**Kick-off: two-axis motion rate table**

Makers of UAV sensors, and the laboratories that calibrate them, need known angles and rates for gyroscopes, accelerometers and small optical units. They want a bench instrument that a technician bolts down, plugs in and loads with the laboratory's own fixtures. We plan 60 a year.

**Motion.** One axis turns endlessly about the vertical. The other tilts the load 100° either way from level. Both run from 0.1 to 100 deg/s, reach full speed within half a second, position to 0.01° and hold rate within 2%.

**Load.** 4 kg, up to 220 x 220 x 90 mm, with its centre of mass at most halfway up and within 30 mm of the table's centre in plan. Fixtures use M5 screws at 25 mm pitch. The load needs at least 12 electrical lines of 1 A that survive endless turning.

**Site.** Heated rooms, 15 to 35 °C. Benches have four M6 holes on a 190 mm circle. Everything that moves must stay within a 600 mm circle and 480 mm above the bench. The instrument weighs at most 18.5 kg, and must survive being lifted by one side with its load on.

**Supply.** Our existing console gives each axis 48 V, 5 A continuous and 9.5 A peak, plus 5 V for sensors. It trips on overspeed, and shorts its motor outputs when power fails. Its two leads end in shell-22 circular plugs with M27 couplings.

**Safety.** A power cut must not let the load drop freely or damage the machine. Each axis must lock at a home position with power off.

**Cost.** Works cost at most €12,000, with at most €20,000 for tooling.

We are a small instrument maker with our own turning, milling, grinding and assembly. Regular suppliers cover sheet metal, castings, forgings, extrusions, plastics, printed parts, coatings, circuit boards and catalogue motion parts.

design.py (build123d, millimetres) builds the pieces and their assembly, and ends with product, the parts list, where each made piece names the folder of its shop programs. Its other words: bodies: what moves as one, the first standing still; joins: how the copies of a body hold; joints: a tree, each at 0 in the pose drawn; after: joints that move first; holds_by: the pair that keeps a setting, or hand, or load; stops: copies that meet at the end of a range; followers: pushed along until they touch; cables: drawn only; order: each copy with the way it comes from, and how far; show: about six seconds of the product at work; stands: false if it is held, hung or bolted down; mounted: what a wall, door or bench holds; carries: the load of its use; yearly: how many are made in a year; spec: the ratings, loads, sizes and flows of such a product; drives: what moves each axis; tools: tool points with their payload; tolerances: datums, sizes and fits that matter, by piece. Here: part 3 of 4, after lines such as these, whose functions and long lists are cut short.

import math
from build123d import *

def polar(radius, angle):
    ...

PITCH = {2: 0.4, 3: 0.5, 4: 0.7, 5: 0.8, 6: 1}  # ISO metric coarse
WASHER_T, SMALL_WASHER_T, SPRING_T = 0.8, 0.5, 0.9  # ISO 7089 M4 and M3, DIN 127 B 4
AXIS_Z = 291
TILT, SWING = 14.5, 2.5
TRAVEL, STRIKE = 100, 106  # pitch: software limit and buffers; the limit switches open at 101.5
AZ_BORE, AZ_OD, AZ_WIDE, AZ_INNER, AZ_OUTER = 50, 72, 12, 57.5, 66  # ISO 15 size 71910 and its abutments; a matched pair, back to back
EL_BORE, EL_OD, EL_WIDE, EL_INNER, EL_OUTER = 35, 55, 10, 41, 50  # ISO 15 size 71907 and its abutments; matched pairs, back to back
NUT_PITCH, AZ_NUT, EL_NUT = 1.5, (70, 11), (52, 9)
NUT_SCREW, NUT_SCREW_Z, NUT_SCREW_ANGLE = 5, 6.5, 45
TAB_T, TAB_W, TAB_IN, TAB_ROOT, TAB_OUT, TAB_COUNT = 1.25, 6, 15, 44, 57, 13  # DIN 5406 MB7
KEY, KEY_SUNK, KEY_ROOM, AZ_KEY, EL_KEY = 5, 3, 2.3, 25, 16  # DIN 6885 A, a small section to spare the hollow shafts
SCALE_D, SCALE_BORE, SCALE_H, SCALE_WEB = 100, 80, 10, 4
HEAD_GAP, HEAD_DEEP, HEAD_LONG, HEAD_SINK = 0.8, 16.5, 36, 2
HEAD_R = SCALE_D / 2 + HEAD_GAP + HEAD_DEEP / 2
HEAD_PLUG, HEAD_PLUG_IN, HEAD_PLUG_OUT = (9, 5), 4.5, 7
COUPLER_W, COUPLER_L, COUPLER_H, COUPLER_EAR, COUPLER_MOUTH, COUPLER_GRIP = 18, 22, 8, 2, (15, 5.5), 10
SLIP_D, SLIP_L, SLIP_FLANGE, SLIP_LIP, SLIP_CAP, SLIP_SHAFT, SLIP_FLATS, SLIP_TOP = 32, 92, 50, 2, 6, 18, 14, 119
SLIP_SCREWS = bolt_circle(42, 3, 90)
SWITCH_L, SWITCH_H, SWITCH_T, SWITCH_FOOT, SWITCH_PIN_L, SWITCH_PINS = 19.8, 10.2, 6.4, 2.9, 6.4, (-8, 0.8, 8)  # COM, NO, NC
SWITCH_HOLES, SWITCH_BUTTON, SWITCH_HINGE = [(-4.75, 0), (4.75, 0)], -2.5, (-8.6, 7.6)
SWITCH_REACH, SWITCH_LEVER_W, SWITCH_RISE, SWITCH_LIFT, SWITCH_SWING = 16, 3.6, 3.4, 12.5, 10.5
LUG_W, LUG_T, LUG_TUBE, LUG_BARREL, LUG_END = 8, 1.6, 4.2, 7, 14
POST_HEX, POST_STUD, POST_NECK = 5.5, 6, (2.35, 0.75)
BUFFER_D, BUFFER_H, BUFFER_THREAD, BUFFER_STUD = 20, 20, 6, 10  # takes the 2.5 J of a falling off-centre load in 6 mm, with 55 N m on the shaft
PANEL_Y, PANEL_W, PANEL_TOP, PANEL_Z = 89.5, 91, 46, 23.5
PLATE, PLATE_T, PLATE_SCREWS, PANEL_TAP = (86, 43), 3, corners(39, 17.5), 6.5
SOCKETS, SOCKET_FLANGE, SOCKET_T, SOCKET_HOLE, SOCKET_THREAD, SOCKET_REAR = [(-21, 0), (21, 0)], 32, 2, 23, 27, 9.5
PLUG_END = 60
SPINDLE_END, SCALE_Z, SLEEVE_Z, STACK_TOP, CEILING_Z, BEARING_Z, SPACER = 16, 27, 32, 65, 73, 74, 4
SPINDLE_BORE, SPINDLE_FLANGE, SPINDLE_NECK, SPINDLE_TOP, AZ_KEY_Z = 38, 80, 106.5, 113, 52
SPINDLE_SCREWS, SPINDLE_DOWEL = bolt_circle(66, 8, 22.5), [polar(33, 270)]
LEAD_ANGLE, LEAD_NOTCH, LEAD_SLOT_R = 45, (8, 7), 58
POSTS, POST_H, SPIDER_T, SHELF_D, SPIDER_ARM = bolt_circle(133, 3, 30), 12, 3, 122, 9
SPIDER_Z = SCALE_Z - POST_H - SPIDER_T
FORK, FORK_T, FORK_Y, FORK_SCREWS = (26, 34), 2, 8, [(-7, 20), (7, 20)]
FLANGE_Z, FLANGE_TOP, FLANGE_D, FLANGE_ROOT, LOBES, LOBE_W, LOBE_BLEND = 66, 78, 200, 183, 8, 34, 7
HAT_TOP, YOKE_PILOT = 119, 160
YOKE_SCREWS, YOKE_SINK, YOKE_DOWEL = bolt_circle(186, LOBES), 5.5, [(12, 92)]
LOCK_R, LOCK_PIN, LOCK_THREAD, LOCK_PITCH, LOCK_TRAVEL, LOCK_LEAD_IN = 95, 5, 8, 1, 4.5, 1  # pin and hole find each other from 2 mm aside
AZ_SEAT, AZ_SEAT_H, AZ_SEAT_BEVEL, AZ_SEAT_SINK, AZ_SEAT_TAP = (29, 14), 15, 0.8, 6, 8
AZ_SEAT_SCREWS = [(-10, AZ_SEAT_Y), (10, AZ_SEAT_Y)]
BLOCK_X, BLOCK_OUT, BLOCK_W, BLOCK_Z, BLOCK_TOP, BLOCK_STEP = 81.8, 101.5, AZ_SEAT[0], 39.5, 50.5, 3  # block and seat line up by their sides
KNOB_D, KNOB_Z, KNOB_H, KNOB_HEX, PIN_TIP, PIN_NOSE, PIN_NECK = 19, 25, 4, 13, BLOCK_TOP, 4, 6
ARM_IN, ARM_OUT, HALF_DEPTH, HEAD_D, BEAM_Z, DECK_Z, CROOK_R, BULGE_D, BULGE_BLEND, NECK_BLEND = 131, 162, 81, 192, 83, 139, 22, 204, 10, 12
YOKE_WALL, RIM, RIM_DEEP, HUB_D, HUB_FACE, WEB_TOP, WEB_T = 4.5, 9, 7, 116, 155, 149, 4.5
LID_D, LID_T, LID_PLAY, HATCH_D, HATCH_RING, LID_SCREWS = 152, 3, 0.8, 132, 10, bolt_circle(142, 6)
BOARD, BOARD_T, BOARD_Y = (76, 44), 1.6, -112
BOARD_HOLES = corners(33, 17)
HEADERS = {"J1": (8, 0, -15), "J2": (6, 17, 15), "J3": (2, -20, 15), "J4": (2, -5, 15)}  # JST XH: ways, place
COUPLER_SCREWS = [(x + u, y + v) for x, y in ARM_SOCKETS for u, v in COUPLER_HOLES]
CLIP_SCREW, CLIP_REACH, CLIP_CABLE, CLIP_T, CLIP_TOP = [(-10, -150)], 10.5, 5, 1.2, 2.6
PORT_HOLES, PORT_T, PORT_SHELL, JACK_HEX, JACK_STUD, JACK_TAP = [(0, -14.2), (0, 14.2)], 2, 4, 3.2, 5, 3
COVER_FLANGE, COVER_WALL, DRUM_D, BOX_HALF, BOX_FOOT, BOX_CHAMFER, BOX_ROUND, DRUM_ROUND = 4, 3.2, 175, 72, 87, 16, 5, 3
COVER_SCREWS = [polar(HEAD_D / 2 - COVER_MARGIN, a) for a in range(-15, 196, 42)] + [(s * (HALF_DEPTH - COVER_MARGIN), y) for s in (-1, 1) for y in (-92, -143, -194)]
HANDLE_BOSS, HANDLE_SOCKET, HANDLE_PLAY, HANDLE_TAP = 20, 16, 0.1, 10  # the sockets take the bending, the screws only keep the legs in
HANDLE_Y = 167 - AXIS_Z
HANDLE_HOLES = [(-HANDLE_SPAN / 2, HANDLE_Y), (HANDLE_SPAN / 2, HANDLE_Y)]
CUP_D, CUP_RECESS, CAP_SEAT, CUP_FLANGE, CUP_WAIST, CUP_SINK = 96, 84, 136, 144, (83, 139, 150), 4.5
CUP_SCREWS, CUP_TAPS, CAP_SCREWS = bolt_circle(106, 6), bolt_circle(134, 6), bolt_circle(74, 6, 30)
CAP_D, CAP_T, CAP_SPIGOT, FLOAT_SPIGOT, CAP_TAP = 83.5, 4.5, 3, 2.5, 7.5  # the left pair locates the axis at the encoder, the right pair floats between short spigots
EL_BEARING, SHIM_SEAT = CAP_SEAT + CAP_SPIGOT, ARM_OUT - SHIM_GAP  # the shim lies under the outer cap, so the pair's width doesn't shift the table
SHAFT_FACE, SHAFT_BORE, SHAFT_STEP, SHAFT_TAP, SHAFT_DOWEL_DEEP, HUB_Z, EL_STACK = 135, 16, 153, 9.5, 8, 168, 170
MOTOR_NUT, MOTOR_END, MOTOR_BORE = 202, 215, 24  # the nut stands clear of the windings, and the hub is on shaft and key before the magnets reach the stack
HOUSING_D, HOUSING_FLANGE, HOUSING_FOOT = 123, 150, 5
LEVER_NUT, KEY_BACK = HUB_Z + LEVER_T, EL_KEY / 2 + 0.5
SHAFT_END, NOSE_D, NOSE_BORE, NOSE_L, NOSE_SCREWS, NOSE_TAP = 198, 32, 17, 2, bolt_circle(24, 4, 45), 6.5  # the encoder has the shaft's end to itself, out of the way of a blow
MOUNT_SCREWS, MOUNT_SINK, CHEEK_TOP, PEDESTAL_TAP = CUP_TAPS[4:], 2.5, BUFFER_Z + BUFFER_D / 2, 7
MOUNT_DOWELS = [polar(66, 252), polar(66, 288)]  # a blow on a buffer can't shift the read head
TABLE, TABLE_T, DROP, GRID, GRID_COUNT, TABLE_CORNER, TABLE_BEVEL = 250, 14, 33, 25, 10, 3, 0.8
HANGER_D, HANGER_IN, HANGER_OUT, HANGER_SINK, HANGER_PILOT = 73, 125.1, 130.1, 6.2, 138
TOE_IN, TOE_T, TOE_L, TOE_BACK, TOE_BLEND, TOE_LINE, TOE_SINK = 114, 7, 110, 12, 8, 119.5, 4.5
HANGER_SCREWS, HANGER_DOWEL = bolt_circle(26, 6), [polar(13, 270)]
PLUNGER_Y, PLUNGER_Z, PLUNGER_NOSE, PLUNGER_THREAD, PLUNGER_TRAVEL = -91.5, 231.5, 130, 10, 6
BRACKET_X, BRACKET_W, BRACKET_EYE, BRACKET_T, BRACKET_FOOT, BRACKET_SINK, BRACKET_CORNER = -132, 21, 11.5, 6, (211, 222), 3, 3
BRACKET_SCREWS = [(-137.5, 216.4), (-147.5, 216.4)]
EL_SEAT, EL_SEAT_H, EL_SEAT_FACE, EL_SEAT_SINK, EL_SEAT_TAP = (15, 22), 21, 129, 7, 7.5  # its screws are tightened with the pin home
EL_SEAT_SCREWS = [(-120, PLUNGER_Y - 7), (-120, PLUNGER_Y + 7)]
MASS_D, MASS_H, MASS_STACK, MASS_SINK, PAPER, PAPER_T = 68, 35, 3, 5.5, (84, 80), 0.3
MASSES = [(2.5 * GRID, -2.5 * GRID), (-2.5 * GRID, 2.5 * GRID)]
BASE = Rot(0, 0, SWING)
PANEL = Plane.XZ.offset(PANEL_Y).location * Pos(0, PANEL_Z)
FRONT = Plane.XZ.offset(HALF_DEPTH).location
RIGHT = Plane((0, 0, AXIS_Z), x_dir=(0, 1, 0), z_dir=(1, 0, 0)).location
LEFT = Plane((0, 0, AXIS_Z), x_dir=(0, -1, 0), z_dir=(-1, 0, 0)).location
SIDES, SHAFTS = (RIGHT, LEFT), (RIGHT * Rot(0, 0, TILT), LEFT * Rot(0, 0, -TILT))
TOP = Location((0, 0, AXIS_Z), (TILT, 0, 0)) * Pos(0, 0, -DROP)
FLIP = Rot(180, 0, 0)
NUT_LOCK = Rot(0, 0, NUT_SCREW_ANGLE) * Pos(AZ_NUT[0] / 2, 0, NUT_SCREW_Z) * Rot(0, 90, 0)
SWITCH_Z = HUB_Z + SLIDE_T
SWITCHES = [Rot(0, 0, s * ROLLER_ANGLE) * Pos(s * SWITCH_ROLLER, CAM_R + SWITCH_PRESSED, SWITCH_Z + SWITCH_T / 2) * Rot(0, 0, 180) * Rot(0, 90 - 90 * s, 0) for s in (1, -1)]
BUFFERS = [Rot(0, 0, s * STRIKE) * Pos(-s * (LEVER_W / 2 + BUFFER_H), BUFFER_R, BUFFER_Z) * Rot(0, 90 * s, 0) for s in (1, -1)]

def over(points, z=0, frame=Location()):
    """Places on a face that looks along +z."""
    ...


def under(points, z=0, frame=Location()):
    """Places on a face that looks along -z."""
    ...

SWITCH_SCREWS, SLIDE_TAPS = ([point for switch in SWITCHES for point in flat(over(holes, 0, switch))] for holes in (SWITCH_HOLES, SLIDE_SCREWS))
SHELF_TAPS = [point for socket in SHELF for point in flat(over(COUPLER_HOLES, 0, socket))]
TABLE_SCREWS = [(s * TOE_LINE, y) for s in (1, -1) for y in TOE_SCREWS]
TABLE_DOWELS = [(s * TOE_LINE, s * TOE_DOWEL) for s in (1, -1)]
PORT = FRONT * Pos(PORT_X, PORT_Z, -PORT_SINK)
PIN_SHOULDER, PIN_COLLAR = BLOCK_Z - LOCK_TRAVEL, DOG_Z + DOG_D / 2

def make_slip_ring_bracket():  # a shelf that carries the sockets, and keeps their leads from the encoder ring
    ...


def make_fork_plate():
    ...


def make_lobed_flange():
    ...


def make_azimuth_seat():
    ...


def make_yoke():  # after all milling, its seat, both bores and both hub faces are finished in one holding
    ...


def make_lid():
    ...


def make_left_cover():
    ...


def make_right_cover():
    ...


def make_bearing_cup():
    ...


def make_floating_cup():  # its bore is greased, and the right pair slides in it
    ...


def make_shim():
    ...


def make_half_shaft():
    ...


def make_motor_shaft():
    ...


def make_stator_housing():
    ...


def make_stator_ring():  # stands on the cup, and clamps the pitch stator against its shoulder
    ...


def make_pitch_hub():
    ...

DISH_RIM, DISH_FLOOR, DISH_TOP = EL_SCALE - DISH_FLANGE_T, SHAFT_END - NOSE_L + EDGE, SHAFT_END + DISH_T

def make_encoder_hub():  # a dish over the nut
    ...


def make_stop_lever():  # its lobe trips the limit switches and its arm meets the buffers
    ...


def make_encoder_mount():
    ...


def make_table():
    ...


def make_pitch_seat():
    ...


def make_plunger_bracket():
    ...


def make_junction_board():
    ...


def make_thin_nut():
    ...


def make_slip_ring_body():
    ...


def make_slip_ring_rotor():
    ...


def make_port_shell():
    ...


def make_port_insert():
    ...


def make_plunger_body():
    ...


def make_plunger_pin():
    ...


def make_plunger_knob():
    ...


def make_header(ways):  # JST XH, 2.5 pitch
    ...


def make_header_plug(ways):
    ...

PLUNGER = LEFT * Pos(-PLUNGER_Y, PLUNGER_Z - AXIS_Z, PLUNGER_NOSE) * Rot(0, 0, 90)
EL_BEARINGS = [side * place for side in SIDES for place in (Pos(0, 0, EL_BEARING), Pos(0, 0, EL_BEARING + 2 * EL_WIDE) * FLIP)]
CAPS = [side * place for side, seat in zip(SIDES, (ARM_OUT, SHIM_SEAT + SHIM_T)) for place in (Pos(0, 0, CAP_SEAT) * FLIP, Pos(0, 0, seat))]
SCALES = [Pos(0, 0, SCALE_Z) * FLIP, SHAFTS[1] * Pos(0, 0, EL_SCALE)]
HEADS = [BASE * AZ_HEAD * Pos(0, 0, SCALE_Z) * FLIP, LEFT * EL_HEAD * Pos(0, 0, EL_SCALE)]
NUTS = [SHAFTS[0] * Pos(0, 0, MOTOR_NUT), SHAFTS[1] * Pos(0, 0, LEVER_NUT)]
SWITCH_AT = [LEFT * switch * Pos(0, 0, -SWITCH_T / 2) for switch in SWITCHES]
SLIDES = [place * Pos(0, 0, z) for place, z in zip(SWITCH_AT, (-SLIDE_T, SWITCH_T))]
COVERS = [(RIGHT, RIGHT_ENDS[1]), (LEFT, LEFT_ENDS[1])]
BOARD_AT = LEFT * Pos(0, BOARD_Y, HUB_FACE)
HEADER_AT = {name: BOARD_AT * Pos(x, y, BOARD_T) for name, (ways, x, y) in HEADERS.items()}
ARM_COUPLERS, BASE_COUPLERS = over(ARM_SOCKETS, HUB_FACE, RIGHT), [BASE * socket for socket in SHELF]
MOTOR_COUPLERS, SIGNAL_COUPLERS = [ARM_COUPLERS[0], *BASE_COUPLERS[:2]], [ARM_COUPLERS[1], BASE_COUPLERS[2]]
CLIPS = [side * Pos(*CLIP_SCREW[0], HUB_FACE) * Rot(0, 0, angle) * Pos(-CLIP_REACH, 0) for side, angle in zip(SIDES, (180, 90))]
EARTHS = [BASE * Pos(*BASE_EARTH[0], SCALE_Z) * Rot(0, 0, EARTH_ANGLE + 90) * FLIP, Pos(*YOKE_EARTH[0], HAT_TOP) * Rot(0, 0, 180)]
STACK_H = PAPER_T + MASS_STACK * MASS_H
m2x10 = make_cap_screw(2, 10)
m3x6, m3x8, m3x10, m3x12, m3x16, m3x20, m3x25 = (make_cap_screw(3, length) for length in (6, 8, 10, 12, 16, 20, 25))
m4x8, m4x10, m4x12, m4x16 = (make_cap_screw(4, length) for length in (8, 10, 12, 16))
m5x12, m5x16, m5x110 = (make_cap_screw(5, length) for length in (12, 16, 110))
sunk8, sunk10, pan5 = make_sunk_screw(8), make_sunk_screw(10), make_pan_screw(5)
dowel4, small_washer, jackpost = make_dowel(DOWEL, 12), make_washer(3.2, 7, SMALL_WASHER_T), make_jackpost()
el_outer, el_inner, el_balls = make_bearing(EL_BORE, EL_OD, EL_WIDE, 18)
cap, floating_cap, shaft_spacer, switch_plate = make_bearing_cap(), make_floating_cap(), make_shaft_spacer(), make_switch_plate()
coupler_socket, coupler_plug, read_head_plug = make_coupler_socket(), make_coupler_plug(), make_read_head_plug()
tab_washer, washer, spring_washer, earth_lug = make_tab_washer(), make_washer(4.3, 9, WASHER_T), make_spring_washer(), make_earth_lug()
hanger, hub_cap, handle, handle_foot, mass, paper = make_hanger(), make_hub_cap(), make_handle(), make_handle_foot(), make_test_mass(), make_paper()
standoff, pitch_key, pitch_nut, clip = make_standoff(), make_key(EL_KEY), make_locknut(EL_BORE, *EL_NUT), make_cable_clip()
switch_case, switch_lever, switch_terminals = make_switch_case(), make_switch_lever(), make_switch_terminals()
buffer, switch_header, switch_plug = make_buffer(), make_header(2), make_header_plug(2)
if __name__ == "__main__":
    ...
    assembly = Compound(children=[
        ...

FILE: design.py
        *[p * standoff for p in under(POSTS, SCALE_Z, BASE)],  # Standoff
        BASE * Pos(0, 0, SPIDER_Z) * make_slip_ring_bracket(),  # Slip ring bracket-1
        *[p * m3x8 for p in under(POSTS, SPIDER_Z, BASE)],  # Standoff screw
        BASE * Pos(0, 0, SPIDER_Z) * make_slip_ring_body(),  # Slip ring body-1
        Pos(0, 0, SPIDER_Z) * make_slip_ring_rotor(),  # Slip ring rotor-1
        *[p * pan5 for p in under(SLIP_SCREWS, SPIDER_Z - SLIP_LIP, BASE)],  # Slip ring screw
        Pos(0, 0, HAT_TOP) * make_fork_plate(),  # Fork plate-1
        *[p * m3x6 for p in over(FORK_SCREWS, HAT_TOP + FORK_T)],  # Fork screw
        *[p * earth_lug for p in EARTHS],  # Earth lug
        *[p * Pos(0, 0, LUG_T) * washer for p in EARTHS],  # Earth washer
        *[p * Pos(0, 0, LUG_T + WASHER_T) * spring_washer for p in EARTHS],  # Earth spring washer
        *[p * Pos(0, 0, LUG_T + WASHER_T + SPRING_T) * m4x8 for p in EARTHS],  # Earth screw
        Location() * make_lobed_flange(),  # Lobed flange-1
        *[p * dowel4 for p in over(SPINDLE_DOWEL, SPINDLE_NECK)],  # Spindle dowel
        *[p * m5x12 for p in over(SPINDLE_SCREWS, HAT_TOP)],  # Spindle screw
        Location() * make_azimuth_seat(),  # Azimuth seat-1
        *[p * m3x16 for p in under(AZ_SEAT_SCREWS, FLANGE_Z - AZ_SEAT_H + AZ_SEAT_SINK)],  # Azimuth seat screw
        Location() * make_yoke(),  # Yoke-1
        *[p * dowel4 for p in over(YOKE_DOWEL, FLANGE_TOP - 6)],  # Yoke dowel
        *[p * m5x16 for p in under(YOKE_SCREWS, FLANGE_Z + YOKE_SINK)],  # Yoke screw
        Pos(0, 0, DECK_Z - LID_T) * make_lid(),  # Lid-1
        *[p * sunk8 for p in over(LID_SCREWS, DECK_Z)],  # Lid screw
        LEFT * make_bearing_cup(),  # Bearing cup-1
        RIGHT * make_floating_cup(),  # Floating cup-1
        *[p * m4x10 for side in SIDES for p in over(CUP_SCREWS, ARM_OUT - CUP_SINK, side)],  # Cup screw
        *[p * el_outer for p in EL_BEARINGS],  # Pitch bearing outer ring
        *[p * el_inner for p in EL_BEARINGS],  # Pitch bearing inner ring
        *[p * el_balls for p in EL_BEARINGS],  # Pitch bearing balls
        LEFT * Pos(0, 0, SHIM_SEAT) * make_shim(),  # Shim-1
        *[p * cap for p in CAPS[2:]],  # Bearing cap
        *[p * floating_cap for p in CAPS[:2]],  # Floating cap
        *[p * sunk10 for cap_at in CAPS for p in over(CAP_SCREWS, CAP_T, cap_at)],  # Cap screw
        SHAFTS[0] * make_motor_shaft(),  # Motor shaft-1
        SHAFTS[1] * make_half_shaft(),  # Half-shaft-1
        *[p * shaft_spacer for p in SHAFTS],  # Shaft spacer
        *[p * Pos(EL_BORE / 2 - KEY_SUNK, 0, -KEY_BACK) * Rot(0, 90, 0) * pitch_key for p in NUTS],  # Shaft key
        *[p * tab_washer for p in NUTS],  # Tab washer
        *[p * Pos(0, 0, TAB_T) * pitch_nut for p in NUTS],  # Shaft nut
        RIGHT * make_stator_housing(),  # Stator housing-1
        RIGHT * make_stator_ring(),  # Stator ring-1
        *[p * m4x12 for p in over(CUP_TAPS, ARM_OUT + HOUSING_FOOT, RIGHT)],  # Housing screw
        SHAFTS[0] * make_pitch_hub(),  # Pitch hub-1
        SHAFTS[1] * make_stop_lever(),  # Stop lever-1
        SHAFTS[1] * make_encoder_hub(),  # Encoder hub-1
        *[p * sunk8 for p in over(NOSE_SCREWS, DISH_TOP, SHAFTS[1])],  # Encoder hub screw
        LEFT * make_encoder_mount(),  # Encoder mount-1
        *[p * dowel4 for p in over(MOUNT_DOWELS, HUB_Z - 12, LEFT)],  # Mount dowel
        *[p * m4x10 for p in over(MOUNT_SCREWS, HUB_Z - MOUNT_SINK, LEFT)],  # Mount screw
        *[LEFT * p * buffer for p in BUFFERS],  # Buffer

        *[p * switch_plate for p in SLIDES],  # Switch plate
        *[p * small_washer for p in over(SLIDE_TAPS, SWITCH_Z, LEFT)],  # Switch plate washer
        *[p * m3x10 for p in over(SLIDE_TAPS, SWITCH_Z + SMALL_WASHER_T, LEFT)],  # Switch plate screw
        *[p * switch_case for p in SWITCH_AT],  # Limit switch
        *[p * switch_lever for p in SWITCH_AT],  # Limit switch lever
        *[p * switch_terminals for p in SWITCH_AT],  # Limit switch terminals
        *[p * m2x10 for p in over(SWITCH_SCREWS, SWITCH_Z + SWITCH_T, LEFT)],  # Switch screw
        BOARD_AT * make_junction_board(),  # Junction board-1
        *[p * m3x6 for p in over(BOARD_HOLES, BOARD_T, BOARD_AT)],  # Board screw
        HEADER_AT["J1"] * make_header(HEADERS["J1"][0]),  # Harness header-1
        HEADER_AT["J1"] * make_header_plug(HEADERS["J1"][0]),  # Harness plug-1
        HEADER_AT["J2"] * make_header(HEADERS["J2"][0]),  # Encoder header-1
        HEADER_AT["J2"] * make_header_plug(HEADERS["J2"][0]),  # Encoder plug-1
        *[HEADER_AT[name] * switch_header for name in ("J3", "J4")],  # Switch header
        *[HEADER_AT[name] * switch_plug for name in ("J3", "J4")],  # Switch plug
        *[p * coupler_socket for p in MOTOR_COUPLERS],  # Motor socket
        *[p * coupler_plug for p in MOTOR_COUPLERS],  # Motor plug
        *[p * coupler_socket for p in SIGNAL_COUPLERS],  # Signal socket
        *[p * coupler_plug for p in SIGNAL_COUPLERS],  # Signal plug
        *[p * m3x8 for p in over(COUPLER_SCREWS, HUB_FACE + COUPLER_EAR, RIGHT)],  # Motor socket screw
        *[p * pan5 for p in under(SHELF_TAPS, SPIDER_Z - COUPLER_EAR, BASE)],  # Shelf screw
        *[p * clip for p in CLIPS],  # Cable clip
        *[p * washer for side in SIDES for p in over(CLIP_SCREW, HUB_FACE + CLIP_TOP, side)],  # Clip washer
        *[p * m4x8 for side in SIDES for p in over(CLIP_SCREW, HUB_FACE + CLIP_TOP + WASHER_T, side)],  # Clip screw
        PORT * make_port_shell(),  # Payload socket-1
        PORT * make_port_insert(),  # Payload socket insert-1
        *[p * jackpost for p in over(PORT_HOLES, PORT_T, PORT)],  # Jackpost
        RIGHT * make_right_cover(),  # Right cover-1
        LEFT * make_left_cover(),  # Left cover-1
        *[p * sunk10 for side in SIDES for p in over(COVER_SCREWS, ARM_OUT + COVER_FLANGE, side)],  # Cover screw
        *[p * handle_foot for side, face in COVERS for p in over(HANDLE_HOLES, face, side)],  # Handle foot
        *[side * Pos(0, HANDLE_Y, face) * handle for side, face in COVERS],  # Handle
        *[p * washer for side, face in COVERS for p in under(HANDLE_HOLES, face - HANDLE_BOSS, side)],  # Handle washer
        *[p * m4x12 for side, face in COVERS for p in under(HANDLE_HOLES, face - HANDLE_BOSS - WASHER_T, side)],  # Handle screw
        Location() * make_plunger_bracket(),  # Plunger bracket-1
        *[p * m4x10 for p in over(BRACKET_SCREWS, BRACKET_T - BRACKET_SINK, FRONT)],  # Bracket screw
        PLUNGER * make_plunger_body(),  # Plunger body-1
        PLUNGER * make_plunger_pin(),  # Plunger pin-1
        PLUNGER * make_plunger_knob(),  # Plunger knob-1
        PLUNGER * Pos(0, 0, BRACKET_EYE - BRACKET_X - PLUNGER_NOSE) * make_thin_nut(),  # Plunger nut-1
        *[p * hanger for p in SHAFTS],  # Hanger
        *[p * dowel4 for shaft_at in SHAFTS for p in over(HANGER_DOWEL, SHAFT_FACE - 6, shaft_at)],  # Hanger dowel
        *[p * m4x12 for shaft_at in SHAFTS for p in under(HANGER_SCREWS, HANGER_IN + HANGER_SINK, shaft_at)],  # Hanger screw
        *[p * Pos(0, 0, HANGER_IN) * hub_cap for p in SHAFTS],  # Hub cap
        TOP * make_table(),  # Table-1
        *[p * dowel4 for p in over(TABLE_DOWELS, -TABLE_T - TOE_T, TOP)],  # Table dowel
        *[p * m4x16 for p in over(TABLE_SCREWS, -TOE_SINK, TOP)],  # Table screw
        TOP * make_pitch_seat(),  # Pitch seat-1
        *[p * m3x20 for p in under(EL_SEAT_SCREWS, EL_SEAT_SINK - TABLE_T - EL_SEAT_H, TOP)],  # Pitch seat screw
        *[p * Rot(0, 0, angle) * paper for p, angle in zip(over(MASSES, 0, TOP), (8, 10))],  # Paper
        *[p * Pos(0, 0, PAPER_T + k * MASS_H) * mass for p in over(MASSES, 0, TOP) for k in range(MASS_STACK)],  # Test mass
        *[p * m5x110 for p in over(MASSES, STACK_H - MASS_SINK, TOP)],  # Test mass screw
    ])

# ---- The product
PAINT = "#879c9a paint"
A356, AL6061, AL7075, AL5052 = "aluminium A356", "aluminium 6061-T6", "aluminium 7075-T6", "aluminium 5052-H32"
C45, DC01, CRMO, STAINLESS = "steel C45", "steel DC01", "alloy steel 42CrMo4", "stainless steel 304"
MOTOR = "frameless torque motor 115 x 25, bore 72, 4.3 N m, made to order for 48 V 5 A, with thermistor and side leads"
AZ_BEARING_NAME = "angular contact ball bearing 71910 AC P4, 50 x 72 x 12"
EL_BEARING_NAME = "angular contact ball bearing 71907 AC P4, 35 x 55 x 10"
ENCODER = "absolute optical ring encoder 100 mm, 26 bit BiSS-C, 5 V 0.25 A, with plug-in lead"
SLIP_RING = "capsule slip ring 32 x 92, 30 ways: 4 x 10 A, 26 x 2 A"
PLUG = "circular cable plug, shell 22, keyed, M27 coupling, with cable clamp and boot"
PLUNGER_NAME = "index plunger M10x1, pin 5, travel 6, with rest position, stainless"
SWITCH = "subminiature microswitch with lever, roller, 20 x 10, gold-plated contacts for 1 mA to 5 A, solder"
PAYLOAD_SOCKET = "micro-D panel socket J30J, 31 ways, 3 A"
FASTENERS = {  # standard part, copies; screws go in with medium threadlocker, but for those of earth lugs and test masses
    "Bottom screw": ("ISO10642 M3x8", 4), "Plate screw": ("ISO10642 M3x8", 4), "Receptacle screw": ("ISO7045 M3x5", 8), "Block screw": ("ISO4762 M3x25", 2),
    "Ring dowel": ("ISO2338 4x12", 1), "Ring screw": ("ISO4762 M4x12", 8), "Gland screw": ("ISO10642 M3x10", 6), "Disc screw": ("ISO10642 M3x10", 6),
    "Encoder ring screw": ("ISO4762 M3x8", 12), "Read head screw": ("ISO4762 M3x12", 4), "Standoff screw": ("ISO4762 M3x8", 3), "Slip ring screw": ("ISO7045 M3x5", 3),
    "Fork screw": ("ISO4762 M3x6", 2), "Spindle dowel": ("ISO2338 4x12", 1), "Spindle screw": ("ISO4762 M5x12", 8), "Azimuth seat screw": ("ISO4762 M3x16", 2),
    "Yoke dowel": ("ISO2338 4x12", 1), "Yoke screw": ("ISO4762 M5x16", 8), "Lid screw": ("ISO10642 M3x8", 6), "Cup screw": ("ISO4762 M4x10", 12),
    "Cap screw": ("ISO10642 M3x10", 24), "Housing screw": ("ISO4762 M4x12", 6), "Mount screw": ("ISO4762 M4x10", 2), "Switch screw": ("ISO4762 M2x10", 4),
    "Board screw": ("ISO4762 M3x6", 4), "Motor socket screw": ("ISO4762 M3x8", 4), "Clip screw": ("ISO4762 M4x8", 2), "Shelf screw": ("ISO7045 M3x5", 6),
    "Cover screw": ("ISO10642 M3x10", 24), "Handle screw": ("ISO4762 M4x12", 4), "Bracket screw": ("ISO4762 M4x10", 2), "Plunger nut": ("ISO4035 M10x1", 1),
    "Hanger dowel": ("ISO2338 4x12", 2), "Hanger screw": ("ISO4762 M4x12", 12), "Table dowel": ("ISO2338 4x12", 2), "Table screw": ("ISO4762 M4x16", 10),
    "Spindle nut screw": ("ISO4026 M5x10", 1), "Pitch seat screw": ("ISO4762 M3x20", 2), "Test mass screw": ("ISO4762 M5x110", 2),
    "Mount dowel": ("ISO2338 4x12", 2), "Earth screw": ("ISO4762 M4x8", 2), "Earth washer": ("ISO7089 M4", 2), "Clip washer": ("ISO7089 M4", 2), "Handle washer": ("ISO7089 M4", 4),
    "Encoder hub screw": ("ISO10642 M3x8", 4), "Switch plate screw": ("ISO4762 M3x10", 4), "Switch plate washer": ("ISO7089 M3", 4)}


def made(name, material, finish, **more):
    return {name: {"folder": name.lower().replace(" ", "_").replace("-", "_"), "material": material, "finish": finish, **more}}


def bought(name, unit, material, finish, grams, **more):
    return {name: {"bought": unit, "material": material, "finish": finish, "grams": grams, **more}}


def thread(male, d, pitch, z0, z1, x=0):
    return {"male": male, "d": d, "pitch": pitch, "from": [x, 0, z0], "to": [x, 0, z1]}


def copies(name, first=1, last=None):
    return [f"{name}-{k}" for k in range(first, (last or FASTENERS[name][1]) + 1)]


def bearing(axis, k):
    return [f"{axis} bearing {part}-{k}" for part in ("outer ring", "inner ring", "balls")]


def along(frame, direction=(0, 0, 1)):
    return [round(v, 6) for v in (frame * Pos(direction)).position - frame.position]


def put(names, way=None, travel=40):
    return {"put": [names] if isinstance(names, str) else names, **({"from": way, "travel": travel} if way else {})}


def route(body, frame, *points):
    """Points of a cable, each (place, heading), given in a frame."""
    return [[body, list((frame * Pos(place)).position), along(frame, Vector(heading).normalized())] for place, heading in points]


def cable(d, finish, *routes):
    return {"d": d, "finish": finish, "through": [point for part in routes for point in part]}


ABOVE, BELOW, AHEAD, NORMAL, BENEATH = [0, 0, 1], [0, 0, -1], [0, -1, 0], along(TOP), along(TOP * FLIP)
OUTSIDE, INSIDE, FACING, BESIDE = ([1, 0, 0], [-1, 0, 0]), ([-1, 0, 0], [1, 0, 0]), along(BASE * PANEL), along(BASE, (1, 0, 0))
LOCK_TURNS = 360 * LOCK_TRAVEL / LOCK_PITCH
PINS_Y, BOOT_Y = SOCKET_REAR - PANEL_Y - PLATE_T, -PANEL_Y - PLATE_T - PLUG_END
ROTOR_LEADS, CLIPPED = SPIDER_Z + SLIP_TOP - 3, [((0, y, CLIP_T + CLIP_CABLE / 2), (0, -1, 0)) for y in (6, -6)]
LUG_MOUTH = ((LUG_END, 0, LUG_TUBE / 2), (1, 0, 0))
TO_SOCKET, FROM_PLUG = ((0, -COUPLER_L / 2, COUPLER_H / 2), (0, 1, 0)), ((0, COUPLER_L / 2 + COUPLER_GRIP, COUPLER_H / 2), (0, 1, 0))
FROM_HEAD = ((HEAD_R, HEAD_LONG / 2 + HEAD_PLUG_OUT, SCALE_H / 2), (0, 1, 0))
PITCH_SHAFTS, PITCH_CUPS = ("Motor shaft-1", "Half-shaft-1"), ("Floating cup-1", "Bearing cup-1")


def plugged(name, frame, depth, way):
    """A plug that is brought up to its socket from one side, and pushed home."""
    return {"put": [name], "path": [along(frame, (0, depth + 1, 0)), [50 * v for v in way]]}


def cartridge(k):
    """A shaft with its bearings in its cup; k is 0 on the right and 1 on the left. The bearings are pressed on by their inner rings, and slide into the cup."""
    out, back, n, cap = OUTSIDE[k], INSIDE[k], k + 1, ("Floating cap", "Bearing cap")[k]
    return [
        {"group": f"shaft {n}", "steps": [put(PITCH_SHAFTS[k]), put(f"Hanger dowel-{n}", back), put(bearing("Pitch", 2 * k + 1), out, 90), put(bearing("Pitch", 2 * k + 2), out, 90), put(f"Shaft spacer-{n}", out, 70)]},
        {"group": f"cup {n}", "steps": [
            put(PITCH_CUPS[k]), *([put(copies("Mount dowel"), out)] if k else []), put(f"{cap}-1", back), put(copies("Cap screw", 12 * k + 1, 12 * k + 6), back),
            put(f"@shaft {n}", out, 90), *([put("Shim-1", out, 70)] if k else []), put(f"{cap}-2", out, 70), put(copies("Cap screw", 12 * k + 7, 12 * k + 12), out, 70),
            put(f"Shaft key-{n}", along(SHAFTS[k], (1, 0, 0)), 70)]},
        put(f"@cup {n}", out, 60), put(copies("Cup screw", 6 * k + 1, 6 * k + 6), out)]


def earthing(k, way):
    return [put(f"Earth {part}-{k}", way) for part in ("lug", "washer", "spring washer", "screw")]


def hanging(k):
    return [
        {"group": f"hanger {k + 1}", "steps": [put(f"Hanger-{k + 1}"), put(f"Table dowel-{k + 1}", BENEATH)]},
        put(f"@hanger {k + 1}", INSIDE[k]), put(copies("Hanger screw", 6 * k + 1, 6 * k + 6), INSIDE[k]), put(f"Hub cap-{k + 1}", INSIDE[k])]


def closing(k, name):
    legs = (2 * k + 1, 2 * k + 2)
    return [
        {"group": f"handle {k + 1}", "steps": [put(f"Handle-{k + 1}"), put(copies("Handle foot", *legs), INSIDE[k])]},
        {"group": name, "steps": [put(f"{name}-1"), put(f"@handle {k + 1}", OUTSIDE[k]), put(copies("Handle washer", *legs), INSIDE[k]), put(copies("Handle screw", *legs), INSIDE[k], 60)]},
        put(f"@{name}", OUTSIDE[k], 70), put(copies("Cover screw", 12 * k + 1, 12 * k + 12), OUTSIDE[k], 70)]


product = {
    "name": "Dual-axis motion rate table",
    "yearly": 60,
    "pieces": {
        **made("Base", A356, PAINT), **made("Upper ring", AL6061, PAINT), **made("Lobed flange", AL6061, PAINT), **made("Yoke", A356, PAINT), **made("Lid", AL5052, PAINT),
        **made("Left cover", A356, PAINT), **made("Right cover", A356, PAINT), **made("Bottom cover", AL5052, "aluminium"), **made("Connector plate", STAINLESS, "stainless steel"),
        **made("Lock block", C45, "blackened steel", threads=[thread(False, LOCK_THREAD, LOCK_PITCH, BLOCK_Z, BLOCK_TOP, LOCK_R)]),
        **made("Lock pin", C45, "blackened steel", threads=[thread(True, LOCK_THREAD, LOCK_PITCH, PIN_COLLAR, PIN_TIP - PIN_NOSE)]),
        **made("Azimuth seat", C45, "blackened steel"), **made("Gland", AL7075, "aluminium"), **made("Gland shim", DC01, "ground steel"), **made("Inner spacer", C45, "ground steel"), **made("Outer spacer", C45, "ground steel"),
        **made("Spindle", CRMO, "ground steel", threads=[thread(True, AZ_BORE, NUT_PITCH, SPINDLE_END, SCALE_Z + NUT_PITCH)]),
        **made("Azimuth hub", AL7075, "aluminium"), **made("Encoder disc", AL6061, "aluminium"),
        **made("Slip ring bracket", AL5052, "aluminium"), **made("Fork plate", AL5052, "aluminium"),
        **made("Bearing cup", AL7075, "aluminium"), **made("Floating cup", AL7075, "aluminium"), **made("Bearing cap", AL6061, "aluminium"), **made("Floating cap", AL6061, "aluminium"), **made("Shim", DC01, "ground steel"),
        **made("Half-shaft", CRMO, "ground steel", threads=[thread(True, EL_BORE, NUT_PITCH, LEVER_NUT - NUT_PITCH, SHAFT_END - NOSE_L)]),
        **made("Motor shaft", CRMO, "ground steel", threads=[thread(True, EL_BORE, NUT_PITCH, MOTOR_NUT - NUT_PITCH, MOTOR_END)]),
        **made("Stator ring", AL6061, "aluminium"), **made("Switch plate", AL5052, "aluminium"),
        **made("Shaft spacer", C45, "ground steel"), **made("Stator housing", AL6061, "aluminium"), **made("Pitch hub", AL7075, "aluminium"), **made("Encoder hub", AL7075, "aluminium"),
        **made("Stop lever", AL7075, "aluminium"), **made("Encoder mount", AL6061, "aluminium"), **made("Junction board", "FR4", "green"),
        **made("Handle", STAINLESS, "polished stainless steel"), **made("Handle foot", STAINLESS, "polished stainless steel"), **made("Plunger bracket", STAINLESS, "stainless steel"),
        **made("Hanger", C45, "blackened steel"), **made("Hub cap", "acetal (POM)", "white plastic"), **made("Table", AL7075, "aluminium"), **made("Pitch seat", STAINLESS, "stainless steel"),
        **bought("Test mass", "test mass disc 68 x 35, 990 g", "steel", "zinc steel", 990, prop=True), **bought("Paper", "paper shim", "paper", "white", 1.5, prop=True),
        **{name: {"bought": part, "finish": "stainless steel"} for name, (part, count) in FASTENERS.items()},
        **bought("Stator", MOTOR, "laminated silicon steel", "steel", 549), **bought("Stator windings", MOTOR, "copper, potted", "copper", 370),
        **bought("Rotor", MOTOR, "steel ring with neodymium magnets", "nickel", 367),
        **bought("Azimuth bearing outer ring", AZ_BEARING_NAME, "bearing steel", "ground steel", 60), **bought("Azimuth bearing inner ring", AZ_BEARING_NAME, "bearing steel", "ground steel", 46),
        **bought("Azimuth bearing balls", AZ_BEARING_NAME, "steel balls in a brass cage", "brass", 26),
        **bought("Pitch bearing outer ring", EL_BEARING_NAME, "bearing steel", "ground steel", 35), **bought("Pitch bearing inner ring", EL_BEARING_NAME, "bearing steel", "ground steel", 25),
        **bought("Pitch bearing balls", EL_BEARING_NAME, "steel balls in a brass cage", "brass", 15),
        **bought("Spindle nut", "bearing locknut M50x1.5, 70 x 11, with a radial M5 locking screw", "steel", "blackened steel", 138, threads=[
            thread(False, AZ_BORE, NUT_PITCH, 0, AZ_NUT[1]),
            {"male": False, "d": NUT_SCREW, "pitch": PITCH[NUT_SCREW], "from": list(NUT_LOCK.position), "to": [*polar(AZ_BORE / 2, NUT_SCREW_ANGLE), NUT_SCREW_Z]}]),
        **bought("Shaft nut", "bearing locknut DIN 981 KM7, M35x1.5", "steel", "blackened steel", 70, threads=[thread(False, EL_BORE, NUT_PITCH, 0, EL_NUT[1])]),
        **bought("Tab washer", "tab washer DIN 5406 MB7", "steel", "steel", 10), **bought("Lock pin pellet", "nylon locking pellet 2.5 x 3", "PA66", "white plastic", 0.02),
        **bought("Lock dog", "slotted spring pin ISO 8752 2 x 10, heavy duty, 2.82 kN", "spring steel", "oiled spring steel", 0.15, flexible=True),
        **bought("Spindle key", "parallel key DIN6885 A 5 x 5 x 25, steel C45", C45, "steel", 4.7), **bought("Shaft key", "parallel key DIN6885 A 5 x 5 x 16, steel C45", C45, "steel", 2.9),
        **bought("Earth lug", "bare ring terminal 2.5 mm2, M4", "copper, tinned", "tin", 1.2), **bought("Earth spring washer", "spring lock washer M4, DIN 127 B, 4.1 x 7.6 x 0.9", "zinc steel", "zinc steel", 0.2),
        **bought("Encoder ring", ENCODER, "stainless steel", "stainless steel", 122), **bought("Read head", ENCODER, "aluminium", "black", 18),
        **bought("Read head plug", "keyed plug for the read head, 6 ways", "PA66", "black plastic", 1),
        **bought("Slip ring body", SLIP_RING, "aluminium", "black", 150), **bought("Slip ring rotor", SLIP_RING, "gold-plated rings in epoxy", "brass", 40),
        **bought("Standoff", "male-female hexagon standoff M3 x 12 + 6, 5.5 across flats, brass", "brass", "brass", 2.6, threads=[
            thread(True, 3, PITCH[3], -POST_NECK[1], -POST_STUD), thread(False, 3, PITCH[3], POST_H, POST_H - POST_STUD)]),
        # the left insert has 12 ways of 10 A, the right one 32 of 3 A and another key; both are drawn alike
        **bought("Receptacle", "circular panel receptacle, shell 22, keyed, square flange 32, M27 coupling", "aluminium", "#0c2c1c paint", 24, threads=[thread(True, SOCKET_THREAD, 1.5, 5, 13)]),
        **bought("Plug shell", PLUG, "aluminium", "#176b3a paint", 42, threads=[thread(False, SOCKET_THREAD, 1.5, 5, 13)]), **bought("Plug clamp", PLUG, "stainless steel", "stainless steel", 1.5),
        **bought("Plug bush", PLUG, "silicone", "#e2501e rubber", 1.3), **bought("Plug boot", PLUG, "rubber", "black rubber", 2),
        **bought("Plunger body", PLUNGER_NAME, "stainless steel", "stainless steel", 23, threads=[thread(True, PLUNGER_THREAD, 1, 0, 24)]),
        **bought("Plunger pin", PLUNGER_NAME, "stainless steel", "stainless steel", 8), **bought("Plunger knob", PLUNGER_NAME, "PA6", "black plastic", 5),
        **bought("Limit switch", SWITCH, "pbt", "black plastic", 1.3), **bought("Limit switch lever", SWITCH, "stainless steel 301", "stainless steel", 0.25),
        **bought("Limit switch terminals", SWITCH, "brass", "silver-plated", 0.28),
        **bought("Buffer", "polyurethane stop buffer 20 x 20, 80 Shore A, stud M6", "polyurethane on a steel stud", "black plastic", 13, threads=[thread(True, BUFFER_THREAD, PITCH[BUFFER_THREAD], 0, -BUFFER_STUD)]),
        **bought("Harness header", "JST XH header B8B-XH-A, 8 ways", "PA66", "white plastic", 0.8), **bought("Harness plug", "JST XH housing XHP-8 with crimp contacts", "PA66", "white plastic", 0.7),
        **bought("Encoder header", "JST XH header B6B-XH-A, 6 ways", "PA66", "white plastic", 0.6), **bought("Encoder plug", "JST XH housing XHP-6 with crimp contacts", "PA66", "white plastic", 0.5),
        **bought("Switch header", "JST XH header B2B-XH-A, 2 ways", "PA66", "white plastic", 0.3), **bought("Switch plug", "JST XH housing XHP-2 with crimp contacts", "PA66", "white plastic", 0.2),
        # the sockets are coded, so that no plug fits another's; all are drawn alike
        **bought("Motor socket", "keyed power socket with mounting ears, 4 ways of 15 A and 2 for signals", "PA66", "#e8b010 plastic", 6), **bought("Motor plug", "keyed power plug, 4 ways of 15 A and 2 for signals", "PA66", "#e8b010 plastic", 5),
        **bought("Signal socket", "keyed signal socket with mounting ears, 24 ways of 2 A", "PA66", "black plastic", 4), **bought("Signal plug", "keyed signal plug, 24 ways of 2 A", "PA66", "black plastic", 3),
        **bought("Jackpost", "micro-D jackpost M2, 3.2 across flats", "stainless steel", "stainless steel", 0.3, threads=[
            thread(True, 2, PITCH[2], 0, -JACK_STUD), thread(False, 2, PITCH[2], PORT_SHELL, PORT_SHELL - JACK_TAP)]),
        **bought("Cable clip", "nylon P-clip 5 mm, 10 wide, M4, black", "PA6", "black plastic", 0.6, flexible=True),
        **bought("Payload socket", PAYLOAD_SOCKET, "aluminium", "nickel", 4), **bought("Payload socket insert", PAYLOAD_SOCKET, "PPS", "#3a1414 plastic", 0.5)},
    "bodies": {  # the caged balls are counted with their outer rings
        "base": ["Base-1"],
        "yoke": [
            "Spindle-1", "Spindle key-1", "Azimuth hub-1", "Spindle nut-1", "Spindle nut screw-1", "Inner spacer-1", *copies("Azimuth bearing inner ring", 1, 2), "Rotor-1", "Encoder ring-1", *copies("Encoder ring screw", 1, 6),
            "Slip ring rotor-1", "Fork plate-1", "Lobed flange-1", "Azimuth seat-1", "Yoke-1", "Lid-1", "Stator housing-1", "Stator-2", "Stator windings-2", "Encoder mount-1", "Read head-2",
            *copies("Read head screw", 3, 4), *copies("Pitch bearing outer ring", 1, 4), *copies("Pitch bearing balls", 1, 4), *copies("Handle foot", 1, 4),
            "Bearing cup-1", "Floating cup-1", "Shim-1", "Stator ring-1", "Read head plug-2", "Earth lug-2", "Earth washer-2", "Earth spring washer-2", "Earth screw-2",
            "Junction board-1", "Harness header-1", "Harness plug-1", "Encoder header-1", "Encoder plug-1", "Motor socket-1", "Motor plug-1", "Signal socket-1", "Signal plug-1", "Payload socket-1", "Payload socket insert-1",
            "Right cover-1", "Left cover-1", "Plunger bracket-1", "Plunger body-1",
            *[copy for name in ("Bearing cap", "Floating cap", "Buffer", "Switch plate", "Limit switch", "Limit switch terminals", "Switch header", "Switch plug", "Cable clip", "Jackpost", "Handle") for copy in copies(name, 1, 2)],
            *[copy for name in ("Fork screw", "Spindle dowel", "Spindle screw", "Azimuth seat screw", "Yoke dowel", "Yoke screw", "Lid screw", "Cup screw", "Cap screw", "Housing screw", "Mount dowel", "Mount screw", "Switch screw",
                                "Switch plate screw", "Switch plate washer", "Board screw", "Motor socket screw", "Clip washer", "Clip screw", "Cover screw", "Handle washer", "Handle screw", "Bracket screw", "Plunger nut")
              for copy in copies(name)]],
        "table": [
            "Table-1", "Pitch seat-1", *PITCH_SHAFTS, "Pitch hub-1", "Rotor-2", "Stop lever-1", "Encoder hub-1", "Encoder ring-2", *copies("Encoder ring screw", 7, 12), *copies("Pitch bearing inner ring", 1, 4), *copies("Test mass", 1, 6),
            *[copy for name in ("Shaft spacer", "Shaft key", "Tab washer", "Shaft nut", "Hanger", "Hub cap", "Paper") for copy in copies(name, 1, 2)],
            *[copy for name in ("Encoder hub screw", "Hanger dowel", "Hanger screw", "Table dowel", "Table screw", "Pitch seat screw", "Test mass screw") for copy in copies(name)]],
        "azimuth pin": ["Lock pin-1", "Lock pin pellet-1"],
        "pitch pin": ["Plunger pin-1", "Plunger knob-1"],
        **{f"switch lever {k}": [f"Limit switch lever-{k}"] for k in (1, 2)}},
    "joins": [
        ["Stator-1", "Upper ring-1", "glue"], ["Stator-2", "Stator housing-1", "glue"], ["Rotor-1", "Azimuth hub-1", "glue"], ["Rotor-2", "Pitch hub-1", "glue"],
        *[[f"Azimuth bearing inner ring-{k}", "Spindle-1", "press"] for k in (1, 2)], *[[f"Pitch bearing inner ring-{k + 1}", PITCH_SHAFTS[k // 2], "press"] for k in range(4)],
        ["Ring dowel-1", "Base-1", "press"], ["Spindle dowel-1", "Spindle-1", "press"], ["Yoke dowel-1", "Yoke-1", "press"], ["Lock dog-1", "Lock block-1", "press"],
        *[[f"Hanger dowel-{k + 1}", PITCH_SHAFTS[k], "press"] for k in (0, 1)], *[[f"Table dowel-{k}", f"Hanger-{k}", "press"] for k in (1, 2)],
        *[[f"Mount dowel-{k}", "Bearing cup-1", "press"] for k in (1, 2)], *[[f"Hub cap-{k}", f"Hanger-{k}", "snap"] for k in (1, 2)], ["Lock pin pellet-1", "Lock pin-1", "press"],
        ["Payload socket insert-1", "Payload socket-1", "glue"], *[[f"Handle foot-{k}", f"Handle-{(k + 1) // 2}", "glue"] for k in (1, 2, 3, 4)],
        # plugs hold by their contacts and friction latches
        *[[f"Motor plug-{k}", f"Motor socket-{k}", "press"] for k in (1, 2, 3)], *[[f"Signal plug-{k}", f"Signal socket-{k}", "press"] for k in (1, 2)],
        *[[f"Read head plug-{k}", f"Read head-{k}", "press"] for k in (1, 2)],
        *[join for use, k in (("Harness", 1), ("Encoder", 1), ("Switch", 1), ("Switch", 2))
          for join in ([f"{use} header-{k}", "Junction board-1", "solder"], [f"{use} plug-{k}", f"{use} header-{k}", "press"])]],
    "joints": [
        {"name": "azimuth", "type": "hinge", "on": "base", "moves": "yoke", "at": [0, 0, BEARING_Z], "axis": [0, 0, 1]},
        {"name": "pitch", "type": "hinge", "on": "yoke", "moves": "table", "at": [0, 0, AXIS_Z], "axis": [1, 0, 0], "range": [-TRAVEL - TILT, TRAVEL - TILT]},
        {"name": "azimuth lock", "type": "screw", "on": "base", "moves": "azimuth pin", "at": [*polar(LOCK_R, SWING), BLOCK_Z], "axis": [0, 0, 1], "pitch": LOCK_PITCH,
         "range": [0, LOCK_TURNS], "after": {"azimuth": 90 + SWING}, "holds_by": ["Lock pin pellet-1", "Lock block-1"]},
        {"name": "pitch lock", "type": "slide", "on": "yoke", "moves": "pitch pin", "at": [BRACKET_X, PLUNGER_Y, PLUNGER_Z], "axis": [1, 0, 0], "range": [0, PLUNGER_TRAVEL],
         "after": {"pitch": -TILT}, "holds_by": ["Plunger body-1", "Plunger pin-1"]},  # drawn back, in its rest position
        *[{"name": f"limit {k + 1}", "type": "hinge", "on": "yoke", "moves": f"switch lever {k + 1}", "at": list((LEFT * switch * Pos(SWITCH_HINGE)).position),
           "axis": along(LEFT * switch * FLIP), "range": [0, SWITCH_SWING]} for k, switch in enumerate(SWITCHES)]],
    "stops": [{"joint": "azimuth lock", "at": LOCK_TURNS, "between": ["Lock pin-1", "Lock block-1"]}, {"joint": "azimuth lock", "at": 0, "between": ["Lock pin-1", "Lock dog-1"]},
              {"joint": "pitch lock", "at": PLUNGER_TRAVEL, "between": ["Plunger knob-1", "Plunger body-1"]}],
    "followers": [{"joint": f"limit {k}", "between": [f"Limit switch lever-{k}", "Stop lever-1"], "toward": -1} for k in (1, 2)],
    "drives": [  # direct drive; the console's drives limit the current to 9.5 A
        {"joint": "azimuth", "by": ["Stator-1", "Rotor-1"], "rated": 4.3, "peak": 8, "speed": 100},
        {"joint": "pitch", "by": ["Stator-2", "Rotor-2"], "rated": 4.3, "peak": 8, "speed": 100}],
    "tools": [{"on": "Table-1", "at": list((TOP * Pos(0, 0, 50)).position), "payload_kg": 4}],
    "carries": [{"on": ["Table-1"], "newtons": 40}],
    # Supply, fuses, drives and stop button stand in the separate console. Its stop button has both drives brake to rest, and then drops the contactor of the 48 V bus.
    # The contactor's break contacts short each motor's phases, at a power cut and at the drives' overspeed trip (150 deg/s) too, so that the table sinks against its motor.
    # 48 V bus, 5 A rated and 9.5 A peak an axis, by the left receptacle:
    #   azimuth motor: drive 1, three phases and the thermistor pair, by motor plug 2 under the slip ring's shelf
    #   pitch motor: drive 2, three phases on the slip ring's 10 A ways and the thermistor pair, by motor plug 3 under the shelf and motor plug 1 in the right arm
    #   earth: to a lug on the encoder disc, and by motor plug 3 and the fourth 10 A way to a lug on the lobed flange; their seats are masked from the coat
    # 5 V, 0.6 A, from the console, by the right receptacle:
    #   azimuth encoder: BiSS input of drive 1, by the read head's plug
    #   pitch encoder: BiSS input of drive 2, through signal plug 2 under the shelf, the slip ring, the left arm and the junction board (J1, fuse, J2)
    #   both encoder rings are centred with a dial gauge before they are tightened, and the console maps the error that is left
    #   two limit switches, normally closed: limit inputs of drive 2, by J3 and J4 of the junction board
    # Payload lines, 16 ways of 2 A: right receptacle, signal plug 2, slip ring, signal plug 1 in the right arm, micro-D socket. There is no holding brake and no fan.
    # The panel with its leads, and the micro-D socket with its lead, are wired on the bench.
    "cables": [
        cable(17, "black fabric", route("base", BASE, ((SOCKETS[0][0], BOOT_Y, PANEL_Z), (0, -1, 0)), ((-21, -190, 14), (-0.05, -1, -0.4)), ((-26, -222, 8.6), (-0.35, -1, 0)))),
        cable(19, "black fabric", route("base", BASE, ((SOCKETS[1][0], BOOT_Y, PANEL_Z), (0, -1, 0)), ((14, -200, 13), (-0.3, -1, -0.25)), ((-8, -248, 9.6), (-0.55, -1, 0)))),
        cable(5, "orange plastic", route("base", BASE * Rot(0, 0, LEAD_ANGLE), ((54.2, 0, 36.5), (1, 0, 0)), ((65.1, 0, 32), (1, 0, -1)), ((69.6, 0, 21.1), (0, 0, -1))),
              route("base", BASE, ((44.7, 49, 10.3), (-1, -0.05, -1)), ((33, 48, 5.8), (-1, -0.15, 0.02))), route("base", BASE_COUPLERS[0], TO_SOCKET)),
        cable(5, "orange plastic", route("base", BASE_COUPLERS[0], FROM_PLUG), route("base", BASE, ((-50, 29, 7), (-0.7, -0.75, 0)), ((-66, -12, 7), (0, -1, 0)), ((-50, -50, 10), (0.7, -0.7, 0.15)), ((-27, PINS_Y, 20), (0.15, -1, 0.15)))),
        *[cable(5, finish, route("base", BASE, ((s * 11.3, 11.3, 7), (s, 1.7, 0)), ((s * 28.4, 21.3, 7.5), (s, 0, 0)), ((s * 42.3, 14.5, 7.8), (s * 0.6, -0.8, 0))), route("base", socket, TO_SOCKET))
          for s, finish, socket in zip((-1, 1), ("orange plastic", "grey plastic"), BASE_COUPLERS[1:])],
        *[cable(5, finish, route("base", socket, FROM_PLUG), route("base", BASE, ((s * 27, -57, 7), (-s * 0.45, -1, 0.1)), ((s * 19, PINS_Y, 17), (0, -1, 0.3))))
          for s, finish, socket in zip((-1, 1), ("orange plastic", "grey plastic"), BASE_COUPLERS[1:])],
        cable(4, "black plastic", route("base", HEADS[0], FROM_HEAD), route("base", BASE, ((27, -66, 25), (-0.7, -1, 0.2)), ((22, PINS_Y, 27), (0, -1, 0)))),
        cable(5, "orange plastic", route("yoke", Location(), ((SLIP_FLATS / 2, 2.6, ROTOR_LEADS), (1, 0, 0)), ((50, 2, 125), (1, 0, -0.15)), ((115, 0, 108), (1, 0, 0))),
              route("yoke", CLIPS[0], *CLIPPED), route("yoke", ARM_COUPLERS[0], TO_SOCKET)),
        cable(5, "orange plastic", route("yoke", ARM_COUPLERS[0], FROM_PLUG), route("yoke", RIGHT, ((0, -85, 164.5), (0, 1, 1)), ((0, -77, 184), (0, 0.2, 1)), ((0, -70, 196), (0, 1, 0.8)), ((0, -54, 201), (0, 1, -0.1)))),
        cable(4, "grey plastic", route("yoke", Location(), ((SLIP_FLATS / 2, -2.6, ROTOR_LEADS), (1, 0, 0)), ((50, -5, 125), (1, -0.15, -0.15)), ((120, -36, 112), (1, -0.3, 0))), route("yoke", ARM_COUPLERS[1], TO_SOCKET)),
        cable(4, "grey plastic", route("yoke", ARM_COUPLERS[1], FROM_PLUG), route("yoke", RIGHT, ((-52, -88, 152), (-1, 0.3, -0.5))), route("yoke", PORT, ((0, 0, -6), (0, 0, 1)))),
        cable(5, "grey plastic", route("yoke", Location(), ((-SLIP_FLATS / 2, 0, ROTOR_LEADS), (-1, 0, 0)), ((-50, 2, 125), (-1, 0.15, -0.1)), ((-125, 42, 116), (-1, 0.25, 0.1))), route("yoke", CLIPS[1], *CLIPPED),
              route("yoke", LEFT, ((37, -158, 177), (0.5, 0.6, 1)), ((32, -137, 196), (-1, 1, 0.4)), ((9, -125, 190), (-1, 0.1, -0.9))), route("yoke", HEADER_AT["J1"], ((0, 0, 9.8), (0, 0, -1)))),
        cable(4, "black plastic", route("yoke", HEADS[1], FROM_HEAD), route("yoke", LEFT, ((39, -73, 196), (0, -1, 0)), ((26, -94, 186), (-1, -0.6, -0.9))), route("yoke", HEADER_AT["J2"], ((0, 0, 9.8), (0, 0, -1)))),

        *[cable(1.2, "blue plastic", route("yoke", LEFT * switch, ((pin, -SWITCH_FOOT - SWITCH_PIN_L, 0), (-lead, -1, 0))),
                route("yoke", LEFT, ((s * (34 + 3 * way), -68, 176), (-0.3 * s, -1, 0.1)), ((x + s * way, -90, 177), (-s, -0.8, 0))), route("yoke", HEADER_AT[name], ((s * way, 0, 9.8), (0, 0, -1))))
          for switch, s, x, name in zip(SWITCHES, (-1, 1), (-26, 4), ("J3", "J4")) for pin, way, lead in zip(SWITCH_PINS[::2], (1.25, -1.25), (-0.8, 0))],
        cable(2.5, "#9ab820 plastic", route("base", EARTHS[0], LUG_MOUTH), route("base", BASE, ((*polar(69, 236), 22), (1, -0.9, 0)), ((-25, PINS_Y, 28), (0.2, -1, 0.1)))),
        cable(2.5, "#9ab820 plastic", route("yoke", EARTHS[1], LUG_MOUTH), route("yoke", Location(), ((-22, -17, 123), (-0.5, 0.8, 0.3)), ((-22, -8.5, 126), (0.6, 0.8, 0.3)), ((-SLIP_FLATS / 2, -4.2, ROTOR_LEADS), (1, 0, 0))))],
    "order": [
        {"group": "azimuth rotor", "steps": [put("Azimuth hub-1"), put("Rotor-1", ABOVE)]},
        {"group": "slip ring", "steps": [
            put("Slip ring bracket-1"), put(["Slip ring body-1", "Slip ring rotor-1"], BELOW, 130), put(copies("Slip ring screw"), BELOW), put(["Motor socket-3", "Signal socket-2"], BELOW), put(copies("Shelf screw", 3, 6), BELOW)]},
        {"group": "azimuth unit", "steps": [  # the spindle stands on its flange; a sleeve presses on both rings of each bearing at once
            put("Upper ring-1"), put("Spindle-1", ABOVE, 100), put(bearing("Azimuth", 2), BELOW, 100), put(["Inner spacer-1", "Outer spacer-1"], BELOW, 90), put(bearing("Azimuth", 1), BELOW, 90),
            put("Gland shim-1", BELOW, 70), put("Gland-1", BELOW, 70), put(copies("Gland screw"), BELOW, 70), {"put": ["Spindle key-1"], "path": [[10, 0, 0], [0, 0, -60]]},
            put(["Stator-1", "Stator windings-1"], BELOW, 70), put("@azimuth rotor", BELOW, 70), put("Spindle nut-1", BELOW),
            put("Spindle nut screw-1", along(SCALES[0] * NUT_LOCK)),
            put("Encoder disc-1", BELOW), put(copies("Disc screw"), BELOW), put("Encoder ring-1", BELOW), put(copies("Encoder ring screw", 1, 6), BELOW),
            put("Read head-1", BELOW), put(copies("Read head screw", 1, 2), BELOW), put(copies("Standoff", 1, 3), BELOW), put("@slip ring", BELOW, 130), put(copies("Standoff screw"), BELOW),
            put("Motor socket-2", BELOW), put(copies("Shelf screw", 1, 2), BELOW), put("Spindle dowel-1", ABOVE)]},
        {"group": "panel", "steps": [put("Connector plate-1"), put(copies("Receptacle", 1, 2), FACING), put(copies("Receptacle screw"), FACING)]},
        {"group": "azimuth lock", "steps": [put("Lock pin-1"), put("Lock pin pellet-1", BESIDE), put("Lock block-1", ABOVE), put("Lock dog-1", along(BASE, (-1, 0, 0)))]},
        {"group": "yoke", "steps": [
            put("Yoke-1"), put("Yoke dowel-1", BELOW), put("Lobed flange-1", BELOW, 60), put(copies("Yoke screw"), BELOW), put("Azimuth seat-1", BELOW), put(copies("Azimuth seat screw"), BELOW)]},
